We build CNC routers for wood, plastics and light metal. We need an air-cooled square spindle, with its motor in the same body, to bolt nose down on the Z slide.

1. Volume is 3,000 a year. Factory cost aim: 650 euro complete.
2. At least 5 kW at the shaft, at 16,000 rpm or more, through an eight-hour shift in air up to 35 °C.
3. It runs from our inverter: three-phase 380 V, up to 400 Hz and 13 A. If cooling is lost, it must open the inverter's 24 V trip loop.
4. It takes ER32 collets to ISO 15488 and the matching M40 x 1.5 nut. Operators change tools by hand with two spanners. Supply it with a nut and one collet for 4 mm shanks.
5. Cutting loads at the collet mouth reach 450 N sideways and 250 N along the shaft, toward the motor. Runout in the taper: 0.015 mm at most.
6. There is no coolant or compressed air on the machine.
7. The slide is a flat plate with six M8 screws: two rows 37.5 mm apart, three screws to a row at 60 mm spacing. The screws reach 12 mm into the spindle.
8. Room on the slide: 115 mm wide, 170 mm out from the plate including connections, and 410 mm long including the collet nut. Mass: 15 kg at most.
9. Fine dust is everywhere. Motor and connections must be closed to IP50. A standard test finger, 12 mm thick and 80 mm long, must not reach any fan.
10. Our cable is screened, 10 mm in diameter, with four 1.5 mm² cores and two 0.5 mm² cores. It arrives from the end away from the tool. An electrician must be able to replace it without opening the motor.

---

**What the loads ask for**

I want margin on 5 kW, so I size for 6 kW at 18,000 rpm. Torque is 6,000 / (2π × 300) = 3.18 N·m. For cutting I take 500 N sideways and 300 N axially at the collet mouth.

The inverter stops at 400 Hz. A four-pole motor needs 533 Hz even for 16,000 rpm, so the motor has two poles and runs at 300 Hz. A permanent-magnet rotor would be smaller and cooler, but magnets and their retaining sleeve work against the 650 euro aim. I choose an induction motor with a cast cage. A belt-driven spindle would add a second shaft and bearings, so the cutter shaft carries the rotor itself.

The stator bore is 50 mm and the core 140 mm long. The shear at the rotor surface is 3.18 / (2π × 0.025² × 0.14) = 5.8 kPa, which is modest for a cooled machine. The 24 stator teeth are 2.6 mm wide on a 6.5 mm pitch at the bore, so they concentrate the flux 2.5 times. Magnetising current is therefore the first thing to measure.

**Getting the heat out of a square body**

I estimate 650 W of losses. With no coolant, room air must carry them. External fins would pack with wood dust, so I want closed ducts. A ring of ducts all round the 99 mm barrel would have to be 7 mm deep to give about 1,900 mm² of air between its webs. Under a 3 mm skin that is 119 mm wide, and the slide allows 115. The corners of a rectangle are free space, though. A section 103 x 120 mm takes four corner ducts and two shallow ones above and below the barrel, about 1,900 mm² in all. The solid webs between them fall on the two rows of M8 screws.

An aluminium extrusion gives this section in one step. Its die, at a few thousand euro, costs a euro or two a piece at this volume. Casting would need long cores. The 6063-T6 housing is sawn to 226 mm, bored, drilled and anodised.

A separately powered fan would cool at any speed, but the cable has no cores for it. I put a 78 mm fan on the shaft tail. It draws air through the rear grille and drives it forward through the ducts. At an estimated 35 l/s the air warms by 650 / (1.1 × 1,005 × 0.035) = 17 K. The price is weak cooling at low speed. A 140 °C switch on the end turns opens the trip loop.

The housing may near 100 °C at full load, and operators' hands pass close to it at every tool change. A moulded touch guard therefore covers housing and nose on three sides and in front, and the slide closes the fourth side. The slide leaves 6 mm a side, of which the guard takes 5.5 mm. It stands about 3 mm off the housing, and ribs stop a hand from pressing it on. The warm air leaves through slots in its front, about 2,750 mm² against 1,900 mm² in the ducts.

**Holding the cutter**

The front bearings go on from the tool end, over the M40 thread, so their bore cannot be under 40 mm. I take 7008 angular contact bearings: a sealed, greased P4 pair with ceramic balls, back to back with 10 mm spacers between. At 54 mm mean diameter and 18,000 rpm, tapered rollers, which slide on their ribs, would overheat on grease.

The rear pair is 7002. Taking each pair as one support, 90.2 mm behind the collet's face and 227 mm apart, the rear pair sees 500 × 90.2 / 227 = 199 N. The highest bending stress lies in the 27.4 mm relief at the front of the rotor: 199 × 176 mm on a section modulus of 2,020 mm³ gives 17 MPa. Even tripled for the notch, 52 MPa is far below 42CrMo4's fatigue limit of 300 MPa or more. Stiffness is the harder demand. With a 28 mm core over that span and about 2.1 kg of rotor taken at mid-span, the first bending frequency on rigid pinned supports is about 560 Hz. A 20 mm core would bring it to 286 Hz, too close to the 300 Hz of the running speed.

The two pairs are tied together by 226 mm of aluminium housing. At a 60 K rise it outgrows steel by 11e-6 × 226 × 60 = 0.15 mm. Fixing both ends would put that into the bearings. The rear outer rings therefore slide in their seat, and four nested wave washers load them with 200 N.

The nose is C45 steel. An aluminium seat would open by 68 × 11e-6 × 50 = 0.037 mm over a 50 K rise and let the bearings loose. The nose is forged, turned and nickel plated, then ground on seat, shoulder and spigot in one holding.

**Keeping the parts together when hot and fast**

The stator is shrunk into the housing by 0.14 mm. The housing outgrows it by about 0.001 mm per kelvin, so a loose pair could let go after an overload. A 4 mm spring pin from below holds the core then. Shrinking also pulls the housing out of round, so its end faces and registers are finished afterwards.

The rotor is shrunk onto the shaft by 0.04 mm. Even 1 MPa of contact pressure at friction 0.1 carries 0.1 × π × 28 × 138 × 14 = 17 N·m, five times the torque. Only a core 0.04 / (28 × 12e-6) = 119 K hotter than the shaft would come loose. Its cage is die-cast A380, which fills the long bars readily. It conducts less than half as well as pure aluminium, so slip and rotor heat rise. That stays open: both must be measured before release, and a purer aluminium cast if they are too high.

**Dust and the cable**

Rubbing seals would burn at this speed. At the nose, a flinger nut overlaps the bearing cover with 0.3 mm radial gaps and throws dust outward. At the tail, a stepped slinger does the same. The cooling air has its own path outside the motor.

The terminal box is moulded PA6-GF30 V0 on an NBR gasket, with a PG11 gland facing rearward. Each front stud clamps the motor lead under its own nut, so a new cable leaves the motor's joints alone. There is no room for a second terminal strip. The trip cores are spliced, and a new cable takes new splices.

Fan, fan cover, touch guard and box are moulded, and turned C45 serves the spacers, seal rings, balance ring, bearing cover and flinger nut. The rear seat is forged C45, like the nose. Bearings, collet, collet nut, lock nut, wave washers, terminal board, gland, thermal switch and screws are bought.

**Assembly**

Wind the stator, shrink it in, pin it and finish the housing ends. Seal in the lead sleeve and feed the leads up. Shrink rotor and balance ring on the shaft, grind the rotor's rim and balance. Fit the front bearings, pass the warm nose over the rotor onto them, then fit cover and flinger nut. Slide this unit into the stator. Add rear seat, washers, bearings, slinger, lock nut and fan, trim the balance and fit the cover. Wire the terminals and lower the box over them. Slide the touch guard on from the front and screw it to the housing's roof. The collet, its nut and the labels go on last.

**Check against the brief**

1. Volume: the processes suit 3,000 a year. The 650 euro is not costed, and must be before release.
2. Power, speed under load and an eight-hour shift: to be tested.
3. Inverter: 300 Hz is within range. The 12 A rating needs a power factor of about 0.84, to be tested. The trip switch is fitted; its response is to be tested.
4. ER32 socket, M40 x 1.5 thread, 32 mm spanner flats, nut and 4 mm collet: met.
5. Shaft strength: met, 52 MPa at 500 N, notch included, against 300 MPa. Bearing life (300 N of thrust adds to the springs' 200 N on the front pair), bending frequency on the real, springy bearings and taper runout: to be worked out and tested.
6. Room air only: met.
7. M8 pattern: met, with 13 mm of thread for the screws' 12 mm.
8. Width 114 mm, height 151.3 mm, length 368.7 mm, mass 13.9 kg: met as drawn, against 115, 170 and 410 mm and 15 kg. The 0.5 mm a side to spare at the touch guard must still be checked against moulding tolerance and swelling.
9. IP50: to be tested, with the touch guard on. Finger: met; the grille slots are 4 mm wide, and the ducts are 226 mm long.
10. Cable: replaceable at the box, but with no margin on its diameter, as a PG11 gland takes 10 mm at most. The buyer must state its largest diameter, and if that is over 10 mm the gland must grow. Its screen is earthed only at the inverter; interference is to be tested.

Weak spots remain. Two box screws stand over a duct and have only the 3 mm skin for thread, so they take 0.25 N·m and no more. Front preload, an estimated 190 N when fitted, may reach 540 N while the shaft is 10 K warmer than the nose, so the spindle needs a 15 to 20 minute warm-up. The buyer must be asked whether that suits him, and bearing life at 540 N worked out. Before release, the touch guard must be tested at full load for its surface temperature and its effect on the cooling. Flinger nut, shaft end and collet nut stay bare, and may be hot too. So do the heads of the guard's four screws and the last 17 mm of the housing's roof, behind the terminal box. All these remain a burn hazard until measured; if too hot, they need a shield, or gloves agreed with the buyer. The gland limits the cores to 1.5 mm², which rules out a 220 V delta connection.

design.py (build123d, millimetres) builds the pieces and their assembly, and ends with product, the parts list, where each made piece names the folder of its shop programs. Its other words: bodies: what moves as one, the first standing still; joins: how the copies of a body hold; joints: a tree, each at 0 in the pose drawn; flexible: thin and springy; stops: copies that meet at the end of a range; order: each copy with the way it comes from, and how far; show: about six seconds of the product at work; stands: false if it is held, hung or bolted down; mounted: what a wall, door or bench holds; comes_out: pulls right out; part_of: the larger machine; in_place: wound, tied or threaded where it sits; yearly: how many are made in a year; spec: the ratings, loads, sizes and flows of such a product; turn: leaves its place by turning; harnesses: wires and cables with their ends, holds and runs, cut to length; tolerances: datums, sizes and fits that matter, by piece. Part 1 of 2:

FILE: design.py
from math import cos, radians, sin, tan

from build123d import *

# Stations (_Y) are measured rearward from the housing's front face; turned profiles are (diameter, station).

# Housing
BODY_W, BODY_H, BODY_L, BODY_R = 103, 120, 226, 2.5
AXIS_Z = BODY_H / 2
BAND_W, BAND_DEEP = 46, 0.8
SKIN, BARREL_D, DUCT_R = 3, 99, 1.5
WEB_IN, WEB_OUT, DUCT_FLOOR = 10, 27.5, 37
WEB_X = (WEB_IN + WEB_OUT) / 2
RIB_Z, RIB_R = 46, 1
FRONT_BORE, STATOR_BORE, REAR_BORE = 91, 90, 89
FRONT_REGISTER_L, REAR_REGISTER_L, SKIM = 9, 5, 0.3  # the end registers are skimmed to size once the stator is in
MOUNT_HOLES = [(x, BODY_L / 2 + y) for x in (-WEB_X, WEB_X) for y in (-60, 0, 60)]  # M8, to the Z slide
LEAD_HOLE, LEAD_HOLE_D, LEAD_HOLE_DEEP, LEAD_SLANT = (-18, 193), 12, 34, 40  # slants down to the free room behind the end turns
DOWEL_Y, DOWEL_DEEP = 83, 3.5  # a spring pin from the underside into the stator's yoke
DOWEL_D, DOWEL_L, DOWEL_WALL, DOWEL_CHAMFER, DOWEL_SLOT = 4, 18, 0.8, 0.75, 0.48  # ISO 8752
TAPPED = {3: (8, 10), 4: (11, 13), 5: (13, 16), 8: (13, 15)}  # thread: its depth, and the drill's
PITCH = {3: 0.5, 4: 0.7, 5: 0.8, 8: 1.25}
TAP_DRILL = {3: 2.5, 4: 3.3, 5: 4.2, 8: 6.8}
CLEARANCE = {3: 3.4, 4: 4.5, 5: 5.5}

# Bearings: 7008C back to back at the nose, 7002C in tandem at the tail
FRONT_ID, FRONT_OD, FRONT_B = 40, 68, 15
REAR_ID, REAR_OD, REAR_B = 15, 32, 9
FRONT_BEARING = (FRONT_ID, FRONT_OD, FRONT_B, 8.12, 1)  # with ball diameter and corner
REAR_BEARING = (REAR_ID, REAR_OD, REAR_B, 4.8, 0.3)
FRONT_Y, REAR_Y, SPACER_L = -29, 209, 10
SHOULDER_Y = FRONT_Y + 2 * FRONT_B + SPACER_L
INNER_ABUT, OUTER_ABUT, REAR_ABUT = 48, 62, 20
FRONT_SEAT = FRONT_OD + 0.004
WAVE_OD, WAVE_ID, WAVE_T, WAVE_H, WAVES = 31.6, 26.4, 0.4, 1.6, 4  # each 3 high when free; nested they give 200 N, 100 N a bearing
SEAL_L, SEAL_GAP, END_GAP, FLOAT_GAP = 3.5, 0.3, 0.5, 1  # labyrinths: ring length, radial gap, axial gap at the nose and at the tail
SLIP, EDGE, LEAD_IN, LEAD_IN_ANGLE = 0.02, 0.5, 1, 15  # play of a register; a broken edge; the start of a journal

# Nose, bearing cover and flinger nut
FLANGE_W, FLANGE_D, FLANGE_T, FLANGE_SLOPE, FLANGE_R = 100, 99, 8, 22, 3
FLANGE_HOLES = [(x, y) for x in (-43, 43) for y in (-28.5, 28.5)]
SINK_D, SINK_DEEP = 9.5, 5.5
NOSE_D, NOSE_Y, STEP_D, STEP_Y, FOOT_D, FOOT_H = 85, -41, 90, -24, 93, 0.5
SPIGOT_L, NECK_D, NOSE_END_Y = 8, 80, 15
COVER_THREAD, COVER_THREAD_L, FINE_PITCH, RELIEF = 76, 8, 1.5, 3
COVER_PINS, FLINGER_PINS, PINS, PIN_D, PIN_DEEP = 69, 47.5, 4, 3.5, 4
FLINGER_D, FLINGER_Y, DISC_D, DISC_Y = 55, -49, 63, -44
LIP_D, LIP_L, FLINGER_HUB, PILOT_L = 57, 2.5, 50, 4
TRIM_THREAD, TRIM_DEPTHS = 3, (8, 9)  # under the flinger's pin holes, for balancing screws

# ER32 to ISO 15488: socket, collet and nut, measured from the collet's face
ER_D, ER_ANGLE, ER_THREAD, ER_THREAD_L, ER_DEEP = 32, 8, 40, 20, 36
COLLET_D, COLLET_L, COLLET_BORE, HEAD_L, HEAD_ANGLE = 33, 40, 4, 5.5, 30
GROOVE_D, GROOVE_W, GAUGE = 29.2, 3.6, 12.7
BACK_BORE, GRIP_L = 10, 20
SLITS, SLIT_W, SLIT_D = 8, 0.4, 80
FRONT_SLIT, REAR_SLIT = (26, 0), (24, 38.3)  # centres of the slits' round floors
NUT_D, NUT_L, NUT_FACE_D, NUT_BEVEL, NUT_PROUD = 50, 23, 43, 2.5, 0.5
NUT_SLOTS, NUT_SLOT_W, NUT_SLOT_L, NUT_SLOT_FLOOR = 6, 7, 13.5, 21.5
SEAT_L, RECESS_D, CATCH_Z, CATCH_W = 2.8, 37, 5.8, 2
CATCH_D, CATCH_OFF, CATCH_BREAK = 32.8, 1.3, 0.2  # the lip stands 1.4 into the groove; its edge and the collet's rim are broken

# Shaft
MOUTH_Y, WAIST_D, WAIST_END_Y = -86.5, 38, -51
FLATS, FLATS_Y, FLATS_L = 32, -59, 14
SHANK_ROOM_D, SHANK_ROOM_L = 21, 50
FRONT_JOURNAL, REAR_JOURNAL = FRONT_ID + 0.002, REAR_ID + 0.002  # bearings are picked by their marked bores to sit 1 to 3 um tight
COLLAR_D, COLLAR_END_Y, CORE_ABUT, UNDERCUT = 49.4, 16, 31, 2
TAIL_D, TAIL_FLATS, TAIL_Y, TAIL_L = 12, 10, 245, 11
LOCK_NUT_D, LOCK_NUT_L, LOCK_PITCH = 25, 8, 1

# Motor: two poles, 18,000 rpm less slip at 300 Hz, 3.18 N m
CORE_Y, CORE_L, STATOR_ID, AIR_GAP = 42, 140, 50, 0.3
STATOR_OD = STATOR_BORE + 0.14  # the loosest pair still grips with the housing at 125 C
SLOTS, SLOT_IN, SLOT_OUT, SLOT_MOUTH, SLOT_R, TOOTH = 24, 26, 36, 2, 1.5, 2.6
LINER_T, LINER_OVER, WEDGE_T, WEDGE_LAP, WEDGE_R = 0.25, 2.5, 0.25, 3.5, 0.6
TURNS_ID, TURNS_OD, TURNS_L, TURNS_OFF = 54, 83, 20, 3
TURNS_R, TURNS_END_Y = (TURNS_ID + TURNS_OD) / 4, CORE_Y + CORE_L + TURNS_OFF + TURNS_L
ROTOR_OD, ROTOR_ID = STATOR_ID - 2 * AIR_GAP, 28
SHRINK_FIT = 0.04
BARS, BAR_CIRCLE, BAR_H, BAR_W, SKEW = 16, 42, 6.5, 3.8, 360 / SLOTS
END_RING_OD, END_RING_ID, END_RING_L, END_RING_DRAFT = 49, 32, 8, 3.5
BALANCE_D, BALANCE_ID, BALANCE_L, BALANCE_GAP = 46, 26, 6, 1  # the rotor is balanced at the shaft's body in front and at a ring behind
ROTOR_SEAT, RING_SEAT = ROTOR_ID + SHRINK_FIT, BALANCE_ID + SHRINK_FIT
BODY_END_Y, RING_Y = CORE_Y - END_RING_L - BALANCE_GAP, CORE_Y + CORE_L + END_RING_L + BALANCE_GAP
RING_SEAT_END_Y = RING_Y + BALANCE_L + LEAD_IN

# Rear seat and fan
SEAT_W, SEAT_SLOPE, SEAT_T, SEAT_SPIGOT_L, SEAT_HUB_D, SEAT_LIP_T = 95, 17, 5, 4, 42, 3
SEAT_RIM_H, SEAT_STEP_D, SEAT_STEP_L, SLINGER_D, SLINGER_T = 2, 37, 2.5, 46, 1.5
FAN_Y, FAN_D, FAN_W, FAN_T, FAN_CUP_D, FAN_HUB_D = 236.5, 78, 20, 2, 28, 18
BLADES, BLADE_ANGLE, BLADE_T = 7, 15, 1.8  # the angle is from radial, at the cup
FAN_HUB_END_Y, FAN_WASHER_T = TAIL_Y + TAIL_L + END_GAP, 1

# Fan cover
COWL_ROWS = [(0, 0, BAND_DEEP), (22, 0.9, 1.3), (44, 2.8, 2.8)]  # station, inset, depth of the band
COWL_L, COWL_DOME, WALL, DRAFT, BLEND = 43, 230, 2.5, 1, 0.7
GRILLE_D, GRILLE_SLOT, GRILLE_PITCH, GRILLE_SLOTS, SHROUD_GAP = 64, 4, 6.5, 9, 2
COWL_HOLES = [(x, y) for x in (-WEB_X, WEB_X) for y in (-52, 52)]
WELL_D, WELL_FLOOR, WELL_WALL = 8, 3, 2

# Terminal box, set off toward the web that carries the motor leads
BOX_X, BOX_Y, BOX_W, BOX_L, BOX_H, BOX_CUT, BOX_R = -5, 177, 60, 64, 30.5, 18.5, 1.5
BASE_H, BASE_R, RIM_W, RIM_H, POST, SPOT_D, SPOT_DEEP = 7, 4, 2, 0.5, 7, 6.4, 0.8
BOX_HOLES = [(x, y) for x in (-25, 25) for y in (-26, 26)]
FLASH, FLASH_H = [(-4, -16), (5, 0), (0.5, 1.5), (5, 13), (0, 14), (-4, -1), (0.5, -2.5)], 0.4  # raised on the lid
GASKET_T, GASKET_FITTED, GASKET_RIM = 1, 0.8, 3.2
GLAND_Z, GLAND_D, GLAND_PITCH, GLAND_S, GLAND_H = 15.5, 18.6, 1.41, 22, 25  # PG11 to DIN 40430
GLAND_ENTRY, GLAND_RING, GLAND_HEX, GLAND_CAP, GLAND_NECK, GLAND_SEAL = -7, 1, 6, 7, 16.5, 14.2
BOSS_D, BOSS_L, CABLE_D = 23, 6, 10
BOARD_Y, BOARD_W, BOARD_L, BOARD_T, BOARD_R = 171, 46, 26, 10, 6
BOARD_HOLES, BOARD_WELL, BOARD_FLOOR = [(-19, 0), (19, 0)], 6, 3  # the earthed screws lie deep in collared wells
BARRIER_T, BARRIER_H = 1, 2.5  # over 10 of creepage from stud to stud and to the housing
STUD_PITCH, STUD_ROW, STUD_H, STUD_NUT, LINK_T = 14, 8, 14, 3.2, 0.8  # a stud clamps two eyes, each under its own nut
EARTH_HOLE, WASHER_T, LOCK_WASHER_T = (-14, 153), 0.5, 0.9  # in the web, at the end of the box furthest from the gland, on a spot kept bare in anodising
EYE_T, EYE_TURN = 0.8, 30  # ring terminals; those of the front row point into the lanes between the rear studs
SLEEVE_BORE, SLEEVE_DEEP, SLEEVE_PROUD = 10, 23, 1  # lines the lead hole
SWITCH_D, SWITCH_H, SWITCH_ANGLE = 9, 4, 215  # laced to the rear end turns
LEADS_ANGLE, LACING_ANGLE = 190, 155  # where the leads leave the end turns, and where they are last laced to them
SPLICE_D, SPLICE_L, SPLICES = 3.5, 12, [(1, 187), (1, 191)]
RATING_LABEL, RATING_AT, ARROW_LABEL, ARROW_AT, LABEL_T = (79, 46), (0, 95), (27, 10), (0, 7), 0.2

# Touch guard, over housing and nose; the slide closes its fourth side
GUARD_W, GUARD_Y, GUARD_FOOT, GUARD_TOP, GUARD_WALL, GUARD_R = 114, -46.5, 1, 125, 2, 5
GUARD_MOUTH, GUARD_RING, GUARD_SLOT, GUARD_SLOT_L, GUARD_PITCH, GUARD_SLOTS = 69, 92, 7, 108, 9, 11
GUARD_RIBS, GUARD_RIB_PITCH, GUARD_RIB_W, GUARD_RIB_T, GUARD_PLAY = 5, 50, 3.8, 1.2, 0.2
GUARD_HOLES = [(x, y) for x in (-WEB_X, WEB_X) for y in (20, 130)]  # M4, into the webs
GUARD_BOSS, GUARD_GAP = 9, 2  # the gap is round the terminal box


def slope(angle):
    return tan(radians(angle))


def land(d, start, end, first=0, last=0):
    """One diameter of a turned profile, with a chamfer at either end (negative in a bore)."""
    return list(dict.fromkeys([(d - 2 * first, start), (d, start + abs(first)), (d, end - abs(last)), (d - 2 * last, end)]))


def turned(outside, inside):
    with BuildPart() as body:
        with BuildSketch(Plane.XZ):
            Polygon(*[(d / 2, z) for d, z in dict.fromkeys(outside + inside[::-1])], align=None)
        revolve(axis=Axis.Z)
    return body.part


def ring(od, bore, length):
    return land(od, 0, length), land(bore, 0, length)


def drilled(d, depth, start=0):
    """The profile of a blind hole with the drill's point."""
    return [(d, start), (d, depth), (0, depth + d / 2 / slope(59))]


def tapped_hole(d, depths=None):
    thread, depth = depths or TAPPED[d]
    return turned(land(d, 0, thread) + drilled(TAP_DRILL[d], depth, thread), [(0, 0)])


def eased(d):
    """The small end of a journal's lead-in."""
    return d - 2 * LEAD_IN * slope(LEAD_IN_ANGLE)


def er_cone(behind_gauge):
    return ER_D - 2 * behind_gauge * slope(ER_ANGLE)


def er_head(z):
    return COLLET_D - 2 * (HEAD_L - z) * slope(HEAD_ANGLE)


def body_outline(inset=0, band=BAND_DEEP, radius=BODY_R):
    side = BODY_W / 2 - inset
    with BuildSketch() as outline:
        RectangleRounded(2 * side, BODY_H - 2 * inset, radius)
        with PolarLocations(side, 2):
            Polygon((0, BAND_W / 2), (-band, BAND_W / 2 - BAND_DEEP), (-band, BAND_DEEP - BAND_W / 2), (0, -BAND_W / 2), align=None, mode=Mode.SUBTRACT)
    return outline.sketch


def housing_section(bore):
    roof, wall = BODY_H / 2 - SKIN, BODY_W / 2 - SKIN
    with BuildSketch() as ducts:
        Rectangle(2 * WEB_IN, 2 * roof)
        with GridLocations(wall + WEB_OUT, roof + DUCT_FLOOR, 2, 2):
            Rectangle(wall - WEB_OUT, roof - DUCT_FLOOR)
        Circle(BARREL_D / 2, mode=Mode.SUBTRACT)
        fillet(ducts.vertices(), DUCT_R)
        with GridLocations(2 * WEB_OUT, 2 * RIB_Z, 2, 2):
            Circle(RIB_R, mode=Mode.SUBTRACT)
    with BuildSketch() as section:
        add(body_outline())
        add(ducts.sketch, mode=Mode.SUBTRACT)
        Circle(bore / 2, mode=Mode.SUBTRACT)
    return section.sketch


ROOF_HOLES = [(BOX_X + x, BOX_Y + y) for x, y in BOX_HOLES] + [(BOX_X + x, BOARD_Y + y) for x, y in BOARD_HOLES]
STATOR_LEAD = (FRONT_BORE - SKIM - STATOR_BORE) / 2 / slope(30)
HOUSING_BORE = (
    land(FRONT_BORE, 0, FRONT_REGISTER_L, -EDGE)
    + land(FRONT_BORE - SKIM, FRONT_REGISTER_L, CORE_Y - STATOR_LEAD)
    + land(STATOR_BORE, CORE_Y, CORE_Y + CORE_L)
    + land(REAR_BORE - SKIM, CORE_Y + CORE_L, BODY_L - REAR_REGISTER_L)
    + land(REAR_BORE, BODY_L - REAR_REGISTER_L, BODY_L, 0, -EDGE)
)


def make_housing():
    with BuildPart() as housing:
        with BuildSketch(Plane.XZ):
            add(housing_section(REAR_BORE - SKIM))
        extrude(amount=-BODY_L)
        add(turned(HOUSING_BORE, land(0, 0, BODY_L)), rotation=(-90, 0, 0), mode=Mode.SUBTRACT)
        for d, tilt, places in (
            (5, -90, [(x, 0, z) for x, z in FLANGE_HOLES]),
            (5, 90, [(x, BODY_L, z) for x, z in FLANGE_HOLES]),
            (4, 90, [(x, BODY_L, z) for x, z in COWL_HOLES]),
            (3, 180, [(x, y, AXIS_Z) for x, y in ROOF_HOLES]),
            (4, 180, [(x, y, AXIS_Z) for x, y in (EARTH_HOLE, *GUARD_HOLES)]),
            (8, 0, [(x, y, -AXIS_Z) for x, y in MOUNT_HOLES]),
        ):
            with Locations(*places):
                add(tapped_hole(d), rotation=(tilt, 0, 0), mode=Mode.SUBTRACT)
        with Locations(Location((*LEAD_HOLE, AXIS_Z), (LEAD_SLANT, 0, 0))):
            Hole(LEAD_HOLE_D / 2, LEAD_HOLE_DEEP)
        with Locations((0, DOWEL_Y, -AXIS_Z)):
            Hole(DOWEL_D / 2, DOWEL_L)
    return housing.part


def flange_outline(width, d, angle):
    """Two straight sides, and four slopes that run into a circle at top and bottom."""
    peak = d / 2 / cos(radians(angle))
    x, y = width / 2, peak - width / 2 * slope(angle)
    with BuildSketch() as outline:
        Polygon((x, -y), (x, y), (0, peak), (-x, y), (-x, -y), (0, -peak), align=None)
        fillet(outline.vertices().group_by(Axis.X)[1], d / 2)
        columns = outline.vertices().group_by(Axis.X)
        fillet(columns[0] + columns[-1], FLANGE_R)
    return outline.sketch


THREAD_END_Y = NOSE_Y + COVER_THREAD_L
NOSE_FRONT = land(NOSE_D, NOSE_Y, STEP_Y, 1) + land(STEP_D, STEP_Y, -FLANGE_T - FOOT_H, 1) + land(FOOT_D, -FLANGE_T - FOOT_H, -FLANGE_T)
NOSE_BACK = land(FRONT_BORE - SLIP, 0, SPIGOT_L, 0, 1) + land(NECK_D, SPIGOT_L, NOSE_END_Y, 0, 1)
NOSE_RELIEF = land(COVER_THREAD + 0.5, THREAD_END_Y, THREAD_END_Y + RELIEF)
NOSE_SEAT = land(FRONT_SEAT, THREAD_END_Y + RELIEF, SHOULDER_Y, -EDGE) + land(OUTER_ABUT, SHOULDER_Y, SHOULDER_Y + FLOAT_GAP)
NOSE_LIP = land(COLLAR_D + 2 * SEAL_GAP, SHOULDER_Y + FLOAT_GAP, NOSE_END_Y)  # a gap seal toward the motor


def make_nose():
    with BuildPart() as nose:
        with BuildSketch():
            add(flange_outline(FLANGE_W, FLANGE_D, FLANGE_SLOPE))
            Circle(NECK_D / 2, mode=Mode.SUBTRACT)
        extrude(amount=-FLANGE_T)
        add(turned(NOSE_FRONT + NOSE_BACK, land(COVER_THREAD, NOSE_Y, THREAD_END_Y, -EDGE) + NOSE_RELIEF + NOSE_SEAT + NOSE_LIP))
        with Locations(Pos(Z=-FLANGE_T) * Rot(X=180)), Locations(*FLANGE_HOLES):
            CounterBoreHole(CLEARANCE[5] / 2, SINK_D / 2, SINK_DEEP, FLANGE_T)
    return nose.part


SEAL_Y = FRONT_Y - SEAL_L
COVER_SPIGOT = land(FRONT_OD - 0.5, THREAD_END_Y, FRONT_Y, 0, EDGE)
COVER_MOUTH = land(LIP_D + 2 * SEAL_GAP, NOSE_Y, NOSE_Y + LIP_L + END_GAP)
COVER_BORE = land(FLINGER_HUB + 2 * SEAL_GAP, NOSE_Y + LIP_L + END_GAP, SEAL_Y - END_GAP) + land(OUTER_ABUT, SEAL_Y - END_GAP, FRONT_Y)


def make_bearing_cover():
    with BuildPart() as cover:
        add(turned(land(COVER_THREAD, NOSE_Y, THREAD_END_Y, EDGE, 1) + COVER_SPIGOT, COVER_MOUTH + COVER_BORE))
        with Locations((0, 0, NOSE_Y)), PolarLocations(COVER_PINS / 2, PINS):
            add(turned(drilled(PIN_D, PIN_DEEP), [(0, 0)]), mode=Mode.SUBTRACT)
    return cover.part


FLINGER_FRONT = land(FLINGER_D, FLINGER_Y, DISC_Y, EDGE) + land(DISC_D, DISC_Y, NOSE_Y - END_GAP, EDGE)
FLINGER_BACK = land(LIP_D, NOSE_Y - END_GAP, NOSE_Y + LIP_L) + land(FLINGER_HUB, NOSE_Y + LIP_L, SEAL_Y, 0, EDGE)
FLINGER_PILOT = land(FRONT_ID + SLIP, SEAL_Y - PILOT_L, SEAL_Y, 0, -EDGE)  # centres the nut on the journal


def make_flinger_nut():
    with BuildPart() as nut:
        add(turned(FLINGER_FRONT + FLINGER_BACK, land(ER_THREAD, FLINGER_Y, SEAL_Y - PILOT_L, -EDGE) + FLINGER_PILOT))
        with Locations((0, 0, FLINGER_Y)), PolarLocations(FLINGER_PINS / 2, PINS):
            add(turned(drilled(PIN_D, PIN_DEEP), [(0, 0)]), mode=Mode.SUBTRACT)
            add(tapped_hole(TRIM_THREAD, TRIM_DEPTHS), mode=Mode.SUBTRACT)
    return nut.part


SEAT_RIM_Z = SEAT_T + SEAT_RIM_H
LOCK_NUT_Y, TAIL_END_Y = BODY_L + SEAT_RIM_Z + FLOAT_GAP + SLINGER_T, TAIL_Y + TAIL_L
JOURNAL_Y, JOURNAL_END_Y = SEAL_Y - PILOT_L + END_GAP, LOCK_NUT_Y - END_GAP
SHAFT_FRONT = (
    land(ER_THREAD, MOUTH_Y, JOURNAL_Y - RELIEF, 1)
    + [(eased(FRONT_JOURNAL), JOURNAL_Y)]
    + land(FRONT_JOURNAL, JOURNAL_Y + LEAD_IN, SHOULDER_Y)
    + land(COLLAR_D, SHOULDER_Y, COLLAR_END_Y, (COLLAR_D - INNER_ABUT) / 2)
)
SHAFT_BACK = (
    land(BALANCE_D, COLLAR_END_Y + (COLLAR_D - BALANCE_D) / 2, BODY_END_Y, 0, EDGE)
    + land(CORE_ABUT, BODY_END_Y, CORE_Y)
    + land(ROTOR_SEAT, CORE_Y, RING_Y, 0, EDGE)
    + land(RING_SEAT, RING_Y, RING_SEAT_END_Y, 0, LEAD_IN)
    + land(REAR_ABUT, RING_SEAT_END_Y, REAR_Y, 0, 0.3)
    + land(REAR_JOURNAL, REAR_Y, JOURNAL_END_Y - LEAD_IN)
    + [(eased(REAR_JOURNAL), JOURNAL_END_Y)]
    + land(REAR_ID, JOURNAL_END_Y + UNDERCUT, TAIL_Y, 0, EDGE)
    + land(TAIL_D, TAIL_Y, TAIL_END_Y, 0, EDGE)
)
SHAFT_GROOVES = [  # the waist, and reliefs behind threads and journals: diameter, from, to
    (WAIST_D, MOUTH_Y + ER_THREAD_L, WAIST_END_Y),
    (ER_THREAD - 2.3, JOURNAL_Y - RELIEF, JOURNAL_Y),
    (FRONT_ID - 0.6, SHOULDER_Y - UNDERCUT, SHOULDER_Y),
    (ROTOR_ID - 0.6, CORE_Y, CORE_Y + UNDERCUT),
    (REAR_ID - 0.6, REAR_Y, REAR_Y + UNDERCUT),
    (REAR_ID - 1.6, JOURNAL_END_Y, JOURNAL_END_Y + UNDERCUT),
]
SOCKET = [(ER_D, MOUTH_Y), (er_cone(ER_DEEP), MOUTH_Y + ER_DEEP)]


def make_shaft():
    room = drilled(SHANK_ROOM_D, MOUTH_Y + SHANK_ROOM_L, MOUTH_Y + ER_DEEP)
    with BuildPart() as shaft:
        add(turned(SHAFT_FRONT + SHAFT_BACK, SOCKET + room + [(0, TAIL_END_Y)]))
        for d, start, end in SHAFT_GROOVES:
            add(turned(land(INNER_ABUT, start, end), land(d, start, end)), mode=Mode.SUBTRACT)
        with BuildSketch(Plane.XZ):  # flats for the spanner and for the fan
            with Locations((-FLATS, FLATS_Y), (FLATS, FLATS_Y)):
                RectangleRounded(FLATS, FLATS_L, EDGE)
            with Locations((-TAIL_FLATS, TAIL_Y), (TAIL_FLATS, TAIL_Y)):
                Rectangle(TAIL_FLATS, TAIL_L, align=(Align.CENTER, Align.MIN))
        extrude(amount=WAIST_D, both=True, mode=Mode.SUBTRACT)
        with Locations((0, 0, TAIL_END_Y)):
            add(tapped_hole(5), rotation=(180, 0, 0), mode=Mode.SUBTRACT)
    return shaft.part


INNER_SPACER = ring(INNER_ABUT, FRONT_ID + 2 * SLIP, SPACER_L)
OUTER_SPACER = ring(FRONT_OD - 3 * SLIP, OUTER_ABUT - 3, SPACER_L)
FRONT_SEAL = land(OUTER_ABUT - 2 * SEAL_GAP, 0, SEAL_L - END_GAP) + land(INNER_ABUT, SEAL_L - END_GAP, SEAL_L), land(FRONT_ID + 2 * SLIP, 0, SEAL_L)
REAR_SEAL_L = LOCK_NUT_Y - REAR_Y - 2 * REAR_B
REAR_SEAL = (  # a slinger that overhangs the seat's rim, and two steps that run close inside it
    land(SLINGER_D, 0, SLINGER_T)
    + land(SEAT_STEP_D - 2 * SEAL_GAP, SLINGER_T, SLINGER_T + SEAT_STEP_L)
    + land(REAR_OD - 2 * SEAL_GAP, SLINGER_T + SEAT_STEP_L, REAR_SEAL_L - END_GAP)
    + land(REAR_ABUT, REAR_SEAL_L - END_GAP, REAR_SEAL_L),
    land(REAR_ID + SLIP, 0, REAR_SEAL_L),
)
BALANCE_RING = land(BALANCE_D, 0, BALANCE_L), land(BALANCE_ID, 0, BALANCE_L, 0, -0.3)


def make_inner_spacer():
    return turned(*INNER_SPACER)


def make_outer_spacer():
    return turned(*OUTER_SPACER)


def make_front_seal_ring():
    return turned(*FRONT_SEAL)


def make_rear_seal_ring():
    return turned(*REAR_SEAL)


def make_balance_ring():
    return turned(*BALANCE_RING)


SPRING_Z = REAR_Y - WAVE_H - (WAVES - 1) * WAVE_T - BODY_L
SEAT_OUTSIDE = land(SEAT_HUB_D, SPRING_Z - SEAT_LIP_T, -SEAT_SPIGOT_L, 1) + land(REAR_BORE - SLIP, -SEAT_SPIGOT_L, 0, EDGE)
SEAT_RIM = land(SEAT_HUB_D, SEAT_T, SEAT_RIM_Z)
SEAT_INSIDE = (
    land(REAR_ABUT + 2 * SEAL_GAP, SPRING_Z - SEAT_LIP_T, SPRING_Z)  # a gap seal toward the motor
    + land(REAR_OD + SLIP / 2, SPRING_Z, SEAT_RIM_Z - SEAT_STEP_L, 0, -EDGE)  # G5: the bearings slide
    + land(SEAT_STEP_D, SEAT_RIM_Z - SEAT_STEP_L, SEAT_RIM_Z)
)


def make_rear_seat():
    with BuildPart() as seat:
        with BuildSketch():
            add(flange_outline(SEAT_W, SEAT_W, SEAT_SLOPE))
            with Locations(*FLANGE_HOLES):
                Circle(CLEARANCE[5] / 2, mode=Mode.SUBTRACT)
        extrude(amount=SEAT_T)
        add(turned(SEAT_OUTSIDE, land(0, SPRING_Z - SEAT_LIP_T, 0)))
        add(turned(SEAT_RIM, land(0, SEAT_T, SEAT_RIM_Z)))
        add(turned(SEAT_INSIDE, land(0, SPRING_Z - SEAT_LIP_T, SEAT_RIM_Z)), mode=Mode.SUBTRACT)
    return seat.part


def slot_half_width(x, inset=0):
    return x * slope(180 / SLOTS) - (TOOTH / 2 + inset) / cos(radians(180 / SLOTS))


def stator_slot(inset=0, start=SLOT_IN):
    """The room between two parallel-sided teeth."""
    flank = [(x, slot_half_width(x, inset)) for x in (start, SLOT_OUT - inset)]
    with BuildSketch() as slot:
        Polygon(*[(x, -y) for x, y in flank], *flank[::-1], align=None)
        fillet(slot.vertices().group_by(Axis.X)[-1], SLOT_R - inset)
    return slot.sketch


def stator_stack(stock=0):
    with BuildPart() as stack:
        with BuildSketch():
            Circle(STATOR_OD / 2 + stock)
            Circle(STATOR_ID / 2 - stock, mode=Mode.SUBTRACT)
            with PolarLocations(0, SLOTS):
                add(stator_slot(), mode=Mode.SUBTRACT)
            with PolarLocations(STATOR_ID / 2, SLOTS):
                Rectangle(2 * SLOT_MOUTH, SLOT_MOUTH, mode=Mode.SUBTRACT)
        extrude(amount=CORE_L)
    return stack.part


def make_stator_core():
    with BuildPart() as core:
        add(stator_stack())
        with Locations((0, STATOR_OD / 2, DOWEL_Y - CORE_Y)):
            add(turned(drilled(DOWEL_D, DOWEL_DEEP), [(0, 0)]), rotation=(90, 0, 0), mode=Mode.SUBTRACT)
    return core.part


def make_slot_liner():
    with BuildPart() as liner:
        with BuildSketch():
            add(stator_slot())
            add(stator_slot(LINER_T), mode=Mode.SUBTRACT)
        extrude(amount=CORE_L + 2 * LINER_OVER)
    return liner.part


def lined_slot(wall=0):
    """The room inside the liner, or inside a further wall, rounded at the mouth."""
    with BuildSketch() as room:
        add(stator_slot(LINER_T + wall, SLOT_IN + wall))
        fillet(room.vertices().group_by(Axis.X)[0], WEDGE_R - wall)
    return room.sketch


def make_slot_wedge():
    with BuildPart() as wedge:  # a U that shuts the slot's mouth; its legs lap inside the liner's
        with BuildSketch():
            add(lined_slot())
            add(lined_slot(WEDGE_T), mode=Mode.SUBTRACT)
            split(bisect_by=Plane.YZ.offset(SLOT_IN + WEDGE_LAP), keep=Keep.BOTTOM)
        extrude(amount=CORE_L + 2 * LINER_OVER)
    return wedge.part


def make_winding():
    with BuildPart() as winding:  # the three phases and the paper between them as one piece
        with BuildSketch(Plane.XZ), Locations((TURNS_R, CORE_L / 2)):  # the laced end turns
            with GridLocations(0, CORE_L + 2 * TURNS_OFF + TURNS_L, 1, 2):
                RectangleRounded((TURNS_OD - TURNS_ID) / 2, TURNS_L, 4)
        revolve(axis=Axis.Z)
        with BuildSketch(Plane.XY.offset(CORE_L / 2)), PolarLocations(0, SLOTS):
            add(lined_slot(WEDGE_T) + stator_slot(LINER_T, SLOT_IN + WEDGE_LAP))
        extrude(amount=CORE_L / 2 + TURNS_OFF + TURNS_L / 4, both=True)
    return winding.part


def rotor_bars():
    """Skewed by one stator slot."""
    with BuildSketch() as slot, Locations((BAR_CIRCLE / 2, 0)):
        SlotOverall(BAR_H, BAR_W)
    bar = Solid.extrude_linear_with_rotation(slot.face(), (0, 0, 0), (0, 0, CORE_L), SKEW)
    return [Rot(Z=360 / BARS * k) * bar for k in range(BARS)]


def make_rotor_core(stock=0):
    with BuildPart() as core:
        with BuildSketch():
            Circle(ROTOR_OD / 2 + stock)
            Circle(ROTOR_ID / 2 - stock, mode=Mode.SUBTRACT)
        extrude(amount=CORE_L)
        add(rotor_bars(), mode=Mode.SUBTRACT)
    return core.part


def end_rings(stock=0):
    lean, end = 2 * (END_RING_L + stock) * slope(END_RING_DRAFT), CORE_L + END_RING_L + stock
    with BuildPart() as rings:
        add(turned([(END_RING_OD, CORE_L), (END_RING_OD - lean, end)], [(END_RING_ID, CORE_L), (END_RING_ID + lean, end)]))
        mirror(about=Plane.XY.offset(CORE_L / 2))
    return rings.part


def make_rotor_cage():
    with BuildPart() as cage:
        add(end_rings())
        add(rotor_bars())
    return cage.part


def make_fan():
    cup, hub_end = TAIL_Y - FAN_Y, FAN_HUB_END_Y - FAN_Y
    aside = FAN_CUP_D / 2 * sin(radians(BLADE_ANGLE))
    with BuildPart() as fan:
        with BuildSketch():
            Circle(FAN_D / 2)
        extrude(amount=FAN_T, taper=DRAFT)
        with BuildSketch():  # a cup over the lock nut
            Circle(FAN_CUP_D / 2 + FAN_T)
        extrude(amount=cup + FAN_T, taper=3 * DRAFT)
        with BuildSketch(Plane.XY.offset(cup)):
            Circle(FAN_HUB_D / 2)
        extrude(amount=hub_end - cup, taper=DRAFT)
        with BuildSketch(Plane.XY.offset(FAN_T)), PolarLocations(0, BLADES), Locations((TAIL_D / 2, aside)):  # the blades run into the hub, which takes their pull
            RectangleRounded((FAN_D - TAIL_D) / 2 - FAN_T + EDGE, BLADE_T, BLEND, align=(Align.MIN, Align.CENTER))
        extrude(amount=FAN_W - FAN_T, taper=DRAFT)
        fillet([edge for edge in fan.edges().filter_by_position(Axis.Z, FAN_T - 0.1, FAN_T + 0.1) if edge.is_interior], BLEND)
        with BuildSketch():
            Circle(FAN_CUP_D / 2)
        extrude(amount=cup, taper=3 * DRAFT, mode=Mode.SUBTRACT)
        with BuildSketch(Plane.XY.offset(cup)):  # a push fit on the shaft's tail, driven by its flats
            Circle(TAIL_D / 2)
            Rectangle(TAIL_FLATS + 0.1, FAN_HUB_D, mode=Mode.INTERSECT)
        extrude(amount=hub_end - cup, taper=-DRAFT / 2, mode=Mode.SUBTRACT)
    return fan.part


def cowl_body(wall=0):
    """The fan cover's outer form, or the room that a wall leaves inside it."""
    with BuildPart() as body:
        for z, inset, band in COWL_ROWS:
            with BuildSketch(Plane.XY.offset(z)):
                add(body_outline(inset + wall, band, BODY_R + inset - wall / 2))
        loft()
        with Locations((0, 0, COWL_L - COWL_DOME)):
            Sphere(COWL_DOME - wall, rotation=(0, 90, 0), mode=Mode.INTERSECT)
        fillet(body.faces().sort_by(Axis.Z)[-1].edges(), BLEND)
    return body.part


def cowl_wells(wall=0, floor=WELL_FLOOR):
    with BuildPart() as wells, Locations(*[(x, y, floor) for x, y in COWL_HOLES]):
        Cone(WELL_D / 2 + wall, WELL_D / 2 + wall + COWL_L * slope(DRAFT), COWL_L, align=(Align.CENTER, Align.CENTER, Align.MIN))
    return wells.part


def make_fan_cover():
    tip = FAN_Y + FAN_W + SHROUD_GAP - BODY_L
    lean = 2 * (COWL_L - tip) * slope(DRAFT)
    with BuildPart() as room:
        add(cowl_body(WALL))
        add(cowl_wells(WELL_WALL, 0), mode=Mode.SUBTRACT)
        add(turned([(GRILLE_D + 5, tip), (GRILLE_D + 5 + lean, COWL_L)], [(GRILLE_D + 2, tip), (GRILLE_D + 2 - lean, COWL_L)]), mode=Mode.SUBTRACT)  # shroud
    with BuildPart() as cover:
        add(cowl_body())
        add(room.part, mode=Mode.SUBTRACT)
        add(cowl_wells(), mode=Mode.SUBTRACT)
        with BuildSketch():
            with GridLocations(GRILLE_PITCH, 0, GRILLE_SLOTS, 1):
                Rectangle(GRILLE_SLOT, GRILLE_D)
            Circle(GRILLE_D / 2, mode=Mode.INTERSECT)
            Rectangle(GRILLE_D, WALL, mode=Mode.SUBTRACT)
            with Locations(*COWL_HOLES):
                Circle(CLEARANCE[4] / 2)
        extrude(amount=COWL_L, mode=Mode.SUBTRACT)
    return cover.part


def octagon(inset=0):
    with BuildSketch() as outline:
        Rectangle(BOX_W - 2 * inset, BOX_L - 2 * inset)
        chamfer(outline.vertices(), BOX_CUT - inset * (1 - slope(22.5)))
        fillet(outline.vertices(), BOX_R)
    return outline.sketch


def box_body(wall=0):
    """The terminal box's outer form, or the room that a wall leaves inside it."""
    with BuildPart() as body:
        with BuildSketch():
            RectangleRounded(BOX_W - 2 * wall, BOX_L - 2 * wall, BASE_R - wall)
        extrude(amount=BASE_H - wall, taper=DRAFT)
        fillet(body.edges().group_by(Axis.Z)[-1], BLEND)
        extrude(octagon(wall), BOX_H - wall - RIM_H * bool(wall), taper=DRAFT)
        fillet(body.edges().group_by(Axis.Z)[-1], BLEND)
    return body.part


def make_terminal_box(port=GLAND_D):
    rear = Plane((0, BOX_L / 2 + BOSS_L, GLAND_Z), z_dir=(0, -1, 0))
    with BuildPart() as room:
        add(box_body(WALL))
        with BuildSketch(), GridLocations(BOX_W - POST, BOX_L - POST, 2, 2):  # screw posts in the corners
            RectangleRounded(POST + 4, POST + 6, POST / 2)
        extrude(amount=BASE_H, taper=-DRAFT, mode=Mode.SUBTRACT)
    with BuildPart() as box:
        add(box_body())
        with BuildSketch(Plane.XY.offset(BOX_H)):
            add(octagon(RIM_W + EDGE))
        extrude(amount=-RIM_H, mode=Mode.SUBTRACT)
        with BuildSketch(Plane.XY.offset(BOX_H - RIM_H)):
            Polygon(*FLASH, align=None)
        extrude(amount=FLASH_H)
        with BuildSketch(rear):
            Circle(BOSS_D / 2)
        extrude(amount=BOSS_L + WALL, taper=-DRAFT)
        add(room.part, mode=Mode.SUBTRACT)
        with BuildSketch(rear):
            Circle(port / 2)
        extrude(amount=BOSS_L + 2 * WALL, mode=Mode.SUBTRACT)
        with Locations(*[(x, y, BASE_H) for x, y in BOX_HOLES]):
            CounterBoreHole(CLEARANCE[3] / 2, SPOT_D / 2, SPOT_DEEP, BASE_H)
    return box.part


def make_gasket():
    with BuildPart() as gasket:
        with BuildSketch():
            RectangleRounded(BOX_W, BOX_L, BASE_R)
            add(octagon(GASKET_RIM), mode=Mode.SUBTRACT)
            with Locations(*BOX_HOLES):
                Circle(CLEARANCE[3] / 2, mode=Mode.SUBTRACT)
        extrude(amount=GASKET_T)
    return gasket.part


def guard_body(wall=0):
    """The touch guard's outer form, or the room that a wall leaves inside it; both run on past the housing's end."""
    with BuildPart() as body:
        with BuildSketch(Plane.XY.offset(GUARD_FOOT)), Locations((0, GUARD_Y + wall)):
            RectangleRounded(GUARD_W - 2 * wall, 2 * BODY_L, GUARD_R - wall, align=(Align.CENTER, Align.MIN))
        extrude(amount=GUARD_TOP - GUARD_FOOT - wall, taper=DRAFT / 2)
        fillet(body.edges().group_by(Axis.Z)[-1], BLEND)
    return body.part


def make_touch_guard():
    with BuildPart() as guard:
        add(guard_body())
        add(guard_body(GUARD_WALL), mode=Mode.SUBTRACT)
        with BuildSketch(Plane.XY.offset(GUARD_FOOT)), Locations((0, BODY_L / 2)):  # ribs that hold the sides off the housing
            with GridLocations(BODY_W + 2 * GUARD_PLAY + GUARD_RIB_W, GUARD_RIB_PITCH, 2, GUARD_RIBS):
                Rectangle(GUARD_RIB_W, GUARD_RIB_T)
        extrude(amount=GUARD_TOP - GUARD_FOOT - GUARD_WALL / 2)
        with Locations(*[(x, y, BODY_H) for x, y in GUARD_HOLES]):
            Cylinder(GUARD_BOSS / 2, GUARD_TOP - BODY_H - GUARD_WALL / 2, align=(Align.CENTER, Align.CENTER, Align.MIN))
        with BuildSketch():  # open round the terminal box and behind the housing
            with Locations((BOX_X, BOX_Y - BOX_L / 2 - GUARD_GAP)):
                RectangleRounded(BOX_W + 2 * GUARD_GAP, 2 * BODY_L, BASE_R, align=(Align.CENTER, Align.MIN))
            with Locations((0, BODY_L)):
                Rectangle(2 * BODY_W, 2 * BODY_L, align=(Align.CENTER, Align.MIN))
        extrude(amount=2 * BODY_H, mode=Mode.SUBTRACT)
        with BuildSketch(Plane.XZ), Locations((0, AXIS_Z)):  # the front: slots for the air, and a mouth for the flinger nut
            with GridLocations(GUARD_PITCH, 0, GUARD_SLOTS, 1):
                Rectangle(GUARD_SLOT, GUARD_SLOT_L)
            Circle(GUARD_RING / 2, mode=Mode.SUBTRACT)
            Rectangle(BODY_W, BAND_W, mode=Mode.SUBTRACT)
            Circle(GUARD_MOUTH / 2)
        extrude(amount=BODY_H, mode=Mode.SUBTRACT)
        with Locations(*[(x, y, GUARD_TOP) for x, y in GUARD_HOLES]):
            Hole(CLEARANCE[4] / 2, GUARD_TOP - BODY_H)
    return guard.part


def label(size):
    with BuildPart() as film:
        with BuildSketch():
            RectangleRounded(*size, EDGE)
        extrude(amount=LABEL_T)
    return film.part


def make_rating_label():
    return label(RATING_LABEL)


def make_arrow_label():
    return label(ARROW_LABEL)


# Bought parts

CONE_Z = HEAD_L + GROOVE_W
COLLET_HEAD = [(er_head(0), 0)] + land(er_head(HEAD_L - CATCH_BREAK), HEAD_L - CATCH_BREAK, HEAD_L)
COLLET_CONE = [(er_cone(z - GAUGE), z) for z in (CONE_Z, COLLET_L)]


def make_collet():
    bore = land(COLLET_BORE, 0, GRIP_L) + land(BACK_BORE, GRIP_L + (BACK_BORE - COLLET_BORE) / 2 / slope(59), COLLET_L)
    with BuildPart() as collet:
        add(turned(COLLET_HEAD + land(GROOVE_D, HEAD_L, CONE_Z) + COLLET_CONE, bore))
        for (radius, z), start in ((FRONT_SLIT, 0), (REAR_SLIT, 180 / SLITS)):
            with Locations((0, 0, z)), PolarLocations(radius, SLITS, start):
                Cylinder(SLIT_D / 2, SLIT_W, rotation=(90, 0, 0), mode=Mode.SUBTRACT)
    return collet.part


NUT_END, CATCH_END = NUT_L - NUT_PROUD, CATCH_Z + CATCH_W
NUT_OUTSIDE = [(NUT_FACE_D, -NUT_PROUD)] + land(NUT_D, NUT_BEVEL - NUT_PROUD, NUT_END, 0, 1)
NUT_SEAT = [(er_head(0), -NUT_PROUD), (er_head(0), 0), (er_head(SEAT_L), SEAT_L)]
NUT_GROOVES = [(RECESS_D, SEAT_L, CATCH_Z), (ER_THREAD + 0.5, CATCH_END, CATCH_END + RELIEF)]


def make_collet_nut():
    recess, relief = (land(*groove) for groove in NUT_GROOVES)
    lip = land(er_head(SEAT_L), CATCH_Z, CATCH_END)
    with BuildPart() as nut:
        add(turned(NUT_OUTSIDE, NUT_SEAT + recess + lip + relief + land(ER_THREAD, CATCH_END + RELIEF, NUT_END, 0, -EDGE)))
        with Locations((CATCH_OFF, 0)):  # the off-centre lip draws the collet out
            add(turned(land(CATCH_D, CATCH_Z, CATCH_END, -CATCH_BREAK, -EDGE), land(0, CATCH_Z, CATCH_END)), mode=Mode.SUBTRACT)
        with BuildSketch(*[Plane(Rot(Z=360 / NUT_SLOTS * k) * Plane.YZ.offset(NUT_SLOT_FLOOR).location) for k in range(NUT_SLOTS)]):
            SlotOverall(2 * NUT_SLOT_L, NUT_SLOT_W, rotation=90)
        extrude(amount=NUT_D / 2, mode=Mode.SUBTRACT)
    return nut.part


def make_outer_ring(bore, od, width, ball, corner):
    mean = (bore + od) / 2
    with BuildPart() as race:  # a high shoulder at the back, relieved at the front
        add(turned(land(od, 0, width, corner, corner), land(mean + 0.4 * ball, 0, width / 2) + land(mean + 0.94 * ball, width / 2, width)))
        with Locations((0, 0, width / 2)):
            Torus(mean / 2, 0.52 * ball, mode=Mode.SUBTRACT)
        with Locations((0, 0, 0.04 * width), (0, 0, 0.88 * width)):  # its two non-contact seals, as one piece with it
            add(make_washer(mean + ball, mean - 0.6 * ball + SEAL_GAP, 0.08 * width))
    return race.part


def make_inner_ring(bore, od, width, ball, corner, balls):
    mean = (bore + od) / 2
    with BuildPart() as race:  # with cage and balls as one piece
        add(turned(land(mean - 0.6 * ball, 0, width), land(bore, 0, width, -corner, -corner)))
        add(turned(*[land(mean + side * ball, 0.17 * width, 0.83 * width) for side in (0.24, -0.24)]))  # cage
        with Locations((0, 0, width / 2)), PolarLocations(mean / 2, balls):
            Sphere(ball / 2)
    return race.part


def make_wave_washer():
    wave, turns = (WAVE_H - WAVE_T) / 2, [radians(a) for a in range(0, 360, 10)]
    rims = [Edge.make_spline([(d / 2 * cos(a), d / 2 * sin(a), wave + wave * cos(3 * a)) for a in turns], periodic=True) for d in (WAVE_ID, WAVE_OD)]
    with BuildPart() as washer:
        extrude(Face.make_surface_from_curves(*rims), WAVE_T, dir=(0, 0, 1))
    return washer.part


def make_lock_nut():
    with BuildPart() as nut:
        add(turned(land(LOCK_NUT_D, 0, LOCK_NUT_L, 2), land(REAR_ID, 0, LOCK_NUT_L)))
        with PolarLocations(LOCK_NUT_D / 2, 3, 60):
            Box(4, 3, 3 * LOCK_NUT_L, mode=Mode.SUBTRACT)
        with Locations((0, 0, 0.58 * LOCK_NUT_L)), PolarLocations(LOCK_NUT_D / 2, 3):  # locking screws, a little sunk
            Cylinder(2, 2, rotation=(0, 90, 0), mode=Mode.SUBTRACT)
    return nut.part


def make_cap_screw(d, length):
    head, key = {4: (7, 3), 5: (8.5, 4)}[d]
    with BuildPart() as screw:
        add(turned(land(d, -length, 0, 0.12 * d) + land(head, 0, d, 0, 0.1 * d), land(0, -length, d)))
        with BuildSketch(Plane.XY.offset(d)):
            RegularPolygon(key / 2, 6, major_radius=False)
        extrude(amount=-0.55 * d, mode=Mode.SUBTRACT)
    return screw.part


def make_pan_screw(d, length):
    head, high = {3: (5.6, 2.4), 4: (8, 3.1)}[d]
    with BuildPart() as screw:
        add(turned(land(d, -length, 0, 0.12 * d) + land(head, 0, high), land(0, -length, high)))
        fillet(screw.edges().group_by(Axis.Z)[-1], high / 2)
        with BuildSketch(Plane.XY.offset(high)):
            Rectangle(d, d / 4)
            Rectangle(d / 4, d)
        extrude(amount=-0.6 * high, mode=Mode.SUBTRACT)
    return screw.part


def make_washer(od, bore, thickness):
    return turned(*ring(od, bore, thickness))


def hexagon(across, z, height):
    with BuildPart() as prism:
        with BuildSketch(Plane.XY.offset(z)):
            RegularPolygon(across / 2, 6, major_radius=False)
        extrude(amount=height)
    return prism.part


def make_gland_body():
    with BuildPart() as body:
        add(hexagon(GLAND_S, GLAND_RING, GLAND_HEX - GLAND_RING))
        Hole(GLAND_SEAL / 2)
        add(turned(land(GLAND_D, GLAND_ENTRY, GLAND_NECK, 0.7), land(CABLE_D + 0.8, GLAND_ENTRY, GLAND_CAP) + land(GLAND_SEAL, GLAND_CAP, GLAND_NECK)))
    return body.part


def make_gland_seal():
    with BuildPart() as seal:  # the insert round the cable and the ring under the hexagon as one piece
        add(turned(land(GLAND_SEAL, GLAND_CAP, GLAND_NECK + 1) + [(CABLE_D + 1.4, GLAND_H - 3)], land(CABLE_D, GLAND_CAP, GLAND_H - 3)))
        add(make_washer(GLAND_S, GLAND_D + 0.2, GLAND_RING))
    return seal.part

def make_gland_nut():
    inside = land(GLAND_D, GLAND_CAP, GLAND_NECK + 1) + [(GLAND_SEAL, GLAND_NECK + 1)] + land(CABLE_D + 1.4, GLAND_H - 3, GLAND_H)
    with BuildPart() as nut:
        add(turned(land(GLAND_S - 0.4, GLAND_CAP, GLAND_H), land(0, GLAND_CAP, GLAND_H)))
        fillet(nut.edges().group_by(Axis.Z)[-1], 4.5)
        with Locations((0, 0, GLAND_H / 2)), PolarLocations(GLAND_S / 2, 36):  # fine ribs for the fingers
            Box(1, 0.7, GLAND_H, mode=Mode.SUBTRACT)
        add(hexagon(GLAND_S, GLAND_CAP, GLAND_H / 4))
        add(turned(inside, land(0, GLAND_CAP, GLAND_H)), mode=Mode.SUBTRACT)
    return nut.part


def make_terminal_board():
    with BuildPart() as board:
        with BuildSketch():
            RectangleRounded(BOARD_W, BOARD_L, BOARD_R)
        extrude(amount=BOARD_T)
        with BuildSketch(Plane.XY.offset(BOARD_T)):  # barriers between the studs, low enough for the links to cross
            Rectangle(BOARD_W - BOARD_WELL, BARRIER_T)
            with GridLocations(STUD_PITCH, 0, 2, 1):
                Rectangle(BARRIER_T, BOARD_L)
            with Locations(*BOARD_HOLES):
                Circle(BOARD_WELL / 2 + 0.9 * BARRIER_T)
        extrude(amount=BARRIER_H)
        with Locations(*[(x, y, BOARD_T) for x, y in BOARD_HOLES]):
            CounterBoreHole(CLEARANCE[3] / 2, BOARD_WELL / 2, BOARD_T - BOARD_FLOOR)
        with Locations((0, 0, BOARD_T)), GridLocations(STUD_PITCH, 2 * STUD_ROW, 3, 2):  # the studs' heads are moulded in
            add(make_terminal_stud(), mode=Mode.SUBTRACT)
    return board.part


def make_terminal_stud():
    with BuildPart() as stud:  # M4, as one piece with the bottom nut on which the first eye lies
        add(turned(land(6, -BOARD_T / 2, -BOARD_T / 4) + land(4, -BOARD_T / 4, STUD_H, 0, EDGE), land(0, -BOARD_T / 2, STUD_H)))
        add(hexagon(7, 0, STUD_NUT))
    return stud.part


def make_terminal_nut():
    with BuildPart() as nut:
        add(hexagon(7, 0, STUD_NUT))
        add(turned(land(8.2, 0, STUD_NUT, EDGE, EDGE), land(4, 0, STUD_NUT)), mode=Mode.INTERSECT)
    return nut.part


def make_star_link():
    with BuildPart() as link:
        with BuildSketch():
            SlotCenterToCenter(2 * STUD_PITCH, 8)
            with GridLocations(STUD_PITCH, 0, 3, 1):
                Circle(2.15, mode=Mode.SUBTRACT)
        extrude(amount=LINK_T)
    return link.part


def make_lock_washer():
    with BuildPart() as washer:  # pressed flat
        add(make_washer(7.6, 4.6, LOCK_WASHER_T))
        with Locations((3.8, 0, LOCK_WASHER_T / 2)):
            Box(3.8, 0.3, 4 * LOCK_WASHER_T, rotation=(30, 0, 0), mode=Mode.SUBTRACT)
    return washer.part


def make_lead_sleeve():
    with BuildPart() as sleeve:  # cut on a slant, to cover both edges of the hole
        with BuildSketch(Plane.XY.rotated((LEAD_SLANT, 0, 0))):
            Circle(LEAD_HOLE_D / 2)
            Circle(SLEEVE_BORE / 2, mode=Mode.SUBTRACT)
        extrude(amount=2 * SLEEVE_DEEP, both=True)
        split(bisect_by=Plane.XY.offset(-SLEEVE_DEEP))
        split(bisect_by=Plane.XY.offset(SLEEVE_PROUD), keep=Keep.BOTTOM)
    return sleeve.part


def make_stator_pin():
    with BuildPart() as pin:
        with Locations((0, 0, -DOWEL_L / 2)):
            Cylinder(DOWEL_D / 2, DOWEL_L)
            chamfer(pin.edges().filter_by(GeomType.CIRCLE), DOWEL_CHAMFER, DOWEL_WALL / 2)
            Cylinder(DOWEL_D / 2 - DOWEL_WALL, DOWEL_L, mode=Mode.SUBTRACT)
        with Locations((0, -DOWEL_D / 2, -DOWEL_L / 2)):
            Box(DOWEL_SLOT, DOWEL_D, DOWEL_L, mode=Mode.SUBTRACT)
    return pin.part


def make_thermal_switch():
    return turned(land(SWITCH_D, 0, SWITCH_H, EDGE, EDGE), land(0, 0, SWITCH_H))


def make_splice():
    return make_washer(SPLICE_D, 1.4, SPLICE_L)


def on_axis(y, turn=0, flip=False):
    """A piece's z along the spindle, rearward unless flipped."""
    return Location((0, y, AXIS_Z), (90 if flip else -90, 0, turn))


def behind_turns(angle, gap=0):
    """A place on the rear face of the end turns, at an angle from +x toward the roof."""
    return Vector(TURNS_R * cos(radians(angle)), TURNS_END_Y + gap, AXIS_Z + TURNS_R * sin(radians(angle)))


def along_turns(angle):
    """The way round the end turns at that angle, toward the lead sleeve."""
    return Vector(sin(radians(angle)), 0, -cos(radians(angle)))


def copies(name, count):
    return [f"{name}-{k + 1}" for k in range(count)]


SHAFT_TURN, COVER_TURN, NUT_TURN, COLLET_TURN = -35, 11, -28, -11
BOX_Z, STUD_Z = BODY_H + GASKET_FITTED, BODY_H + BOARD_T
GLAND_Y, SPOT_Z = BOX_Y + BOX_L / 2 + BOSS_L, BOX_Z + BASE_H - SPOT_DEEP
STUDS = [(BOX_X + k * STUD_PITCH, BOARD_Y + y) for y in (-STUD_ROW, STUD_ROW) for k in (-1, 0, 1)]
SUPPLY_STUDS, STAR_STUDS = STUDS[:3], STUDS[3:]  # U1 V1 W1 in front, W2 U2 V2 behind
LEAD_Z = STUD_Z + STUD_NUT  # three levels: the motor's leads pass under the star link, and the supply's cores over it
LINK_Z = LEAD_Z + EYE_T + STUD_NUT
SUPPLY_Z = LINK_Z + LOCK_WASHER_T
LOCK_WASHER_PLACES = [(x, y, z) for row, z in ((SUPPLY_STUDS, LEAD_Z + EYE_T), (STAR_STUDS, LINK_Z + LINK_T), (SUPPLY_STUDS, SUPPLY_Z + EYE_T)) for x, y in row]
NUT_PLACES = [(x, y, LEAD_Z + EYE_T) for x, y in STAR_STUDS] + [(x, y, z + LOCK_WASHER_T) for x, y, z in LOCK_WASHER_PLACES]

if __name__ == "__main__":
    front_places = [on_axis(FRONT_Y + FRONT_B, flip=True), on_axis(SHOULDER_Y - FRONT_B)]
    rear_places = [on_axis(REAR_Y), on_axis(REAR_Y + REAR_B)]
    slot_places = [on_axis(CORE_Y - LINER_OVER, 360 / SLOTS * k) for k in range(SLOTS)]
    gland_place = Location((BOX_X, GLAND_Y, BOX_Z + GLAND_Z), (-90, 0, 0))
    front_outer, front_inner = make_outer_ring(*FRONT_BEARING), make_inner_ring(*FRONT_BEARING, 17)
    rear_outer, rear_inner = make_outer_ring(*REAR_BEARING), make_inner_ring(*REAR_BEARING, 11)
    liner, wedge, wave_washer = make_slot_liner(), make_slot_wedge(), make_wave_washer()
    assembly = Compound(children=[
        Location((0, 0, AXIS_Z)) * make_housing(),  # Housing-1
        on_axis(CORE_Y) * make_stator_core(),  # Stator core-1
        *[place * liner for place in slot_places],  # Slot liner
        *[place * wedge for place in slot_places],  # Slot wedge
        on_axis(CORE_Y) * make_winding(),  # Winding-1
        Location(behind_turns(SWITCH_ANGLE), (-90, 0, 0)) * make_thermal_switch(),  # Thermal switch-1
        Location((0, DOWEL_Y, AXIS_Z - STATOR_OD / 2 + DOWEL_DEEP)) * make_stator_pin(),  # Stator pin-1
        Location((*LEAD_HOLE, BODY_H)) * make_lead_sleeve(),  # Lead sleeve-1
        on_axis(0, SHAFT_TURN) * make_shaft(),  # Shaft-1
        on_axis(CORE_Y) * make_rotor_core(),  # Rotor core-1
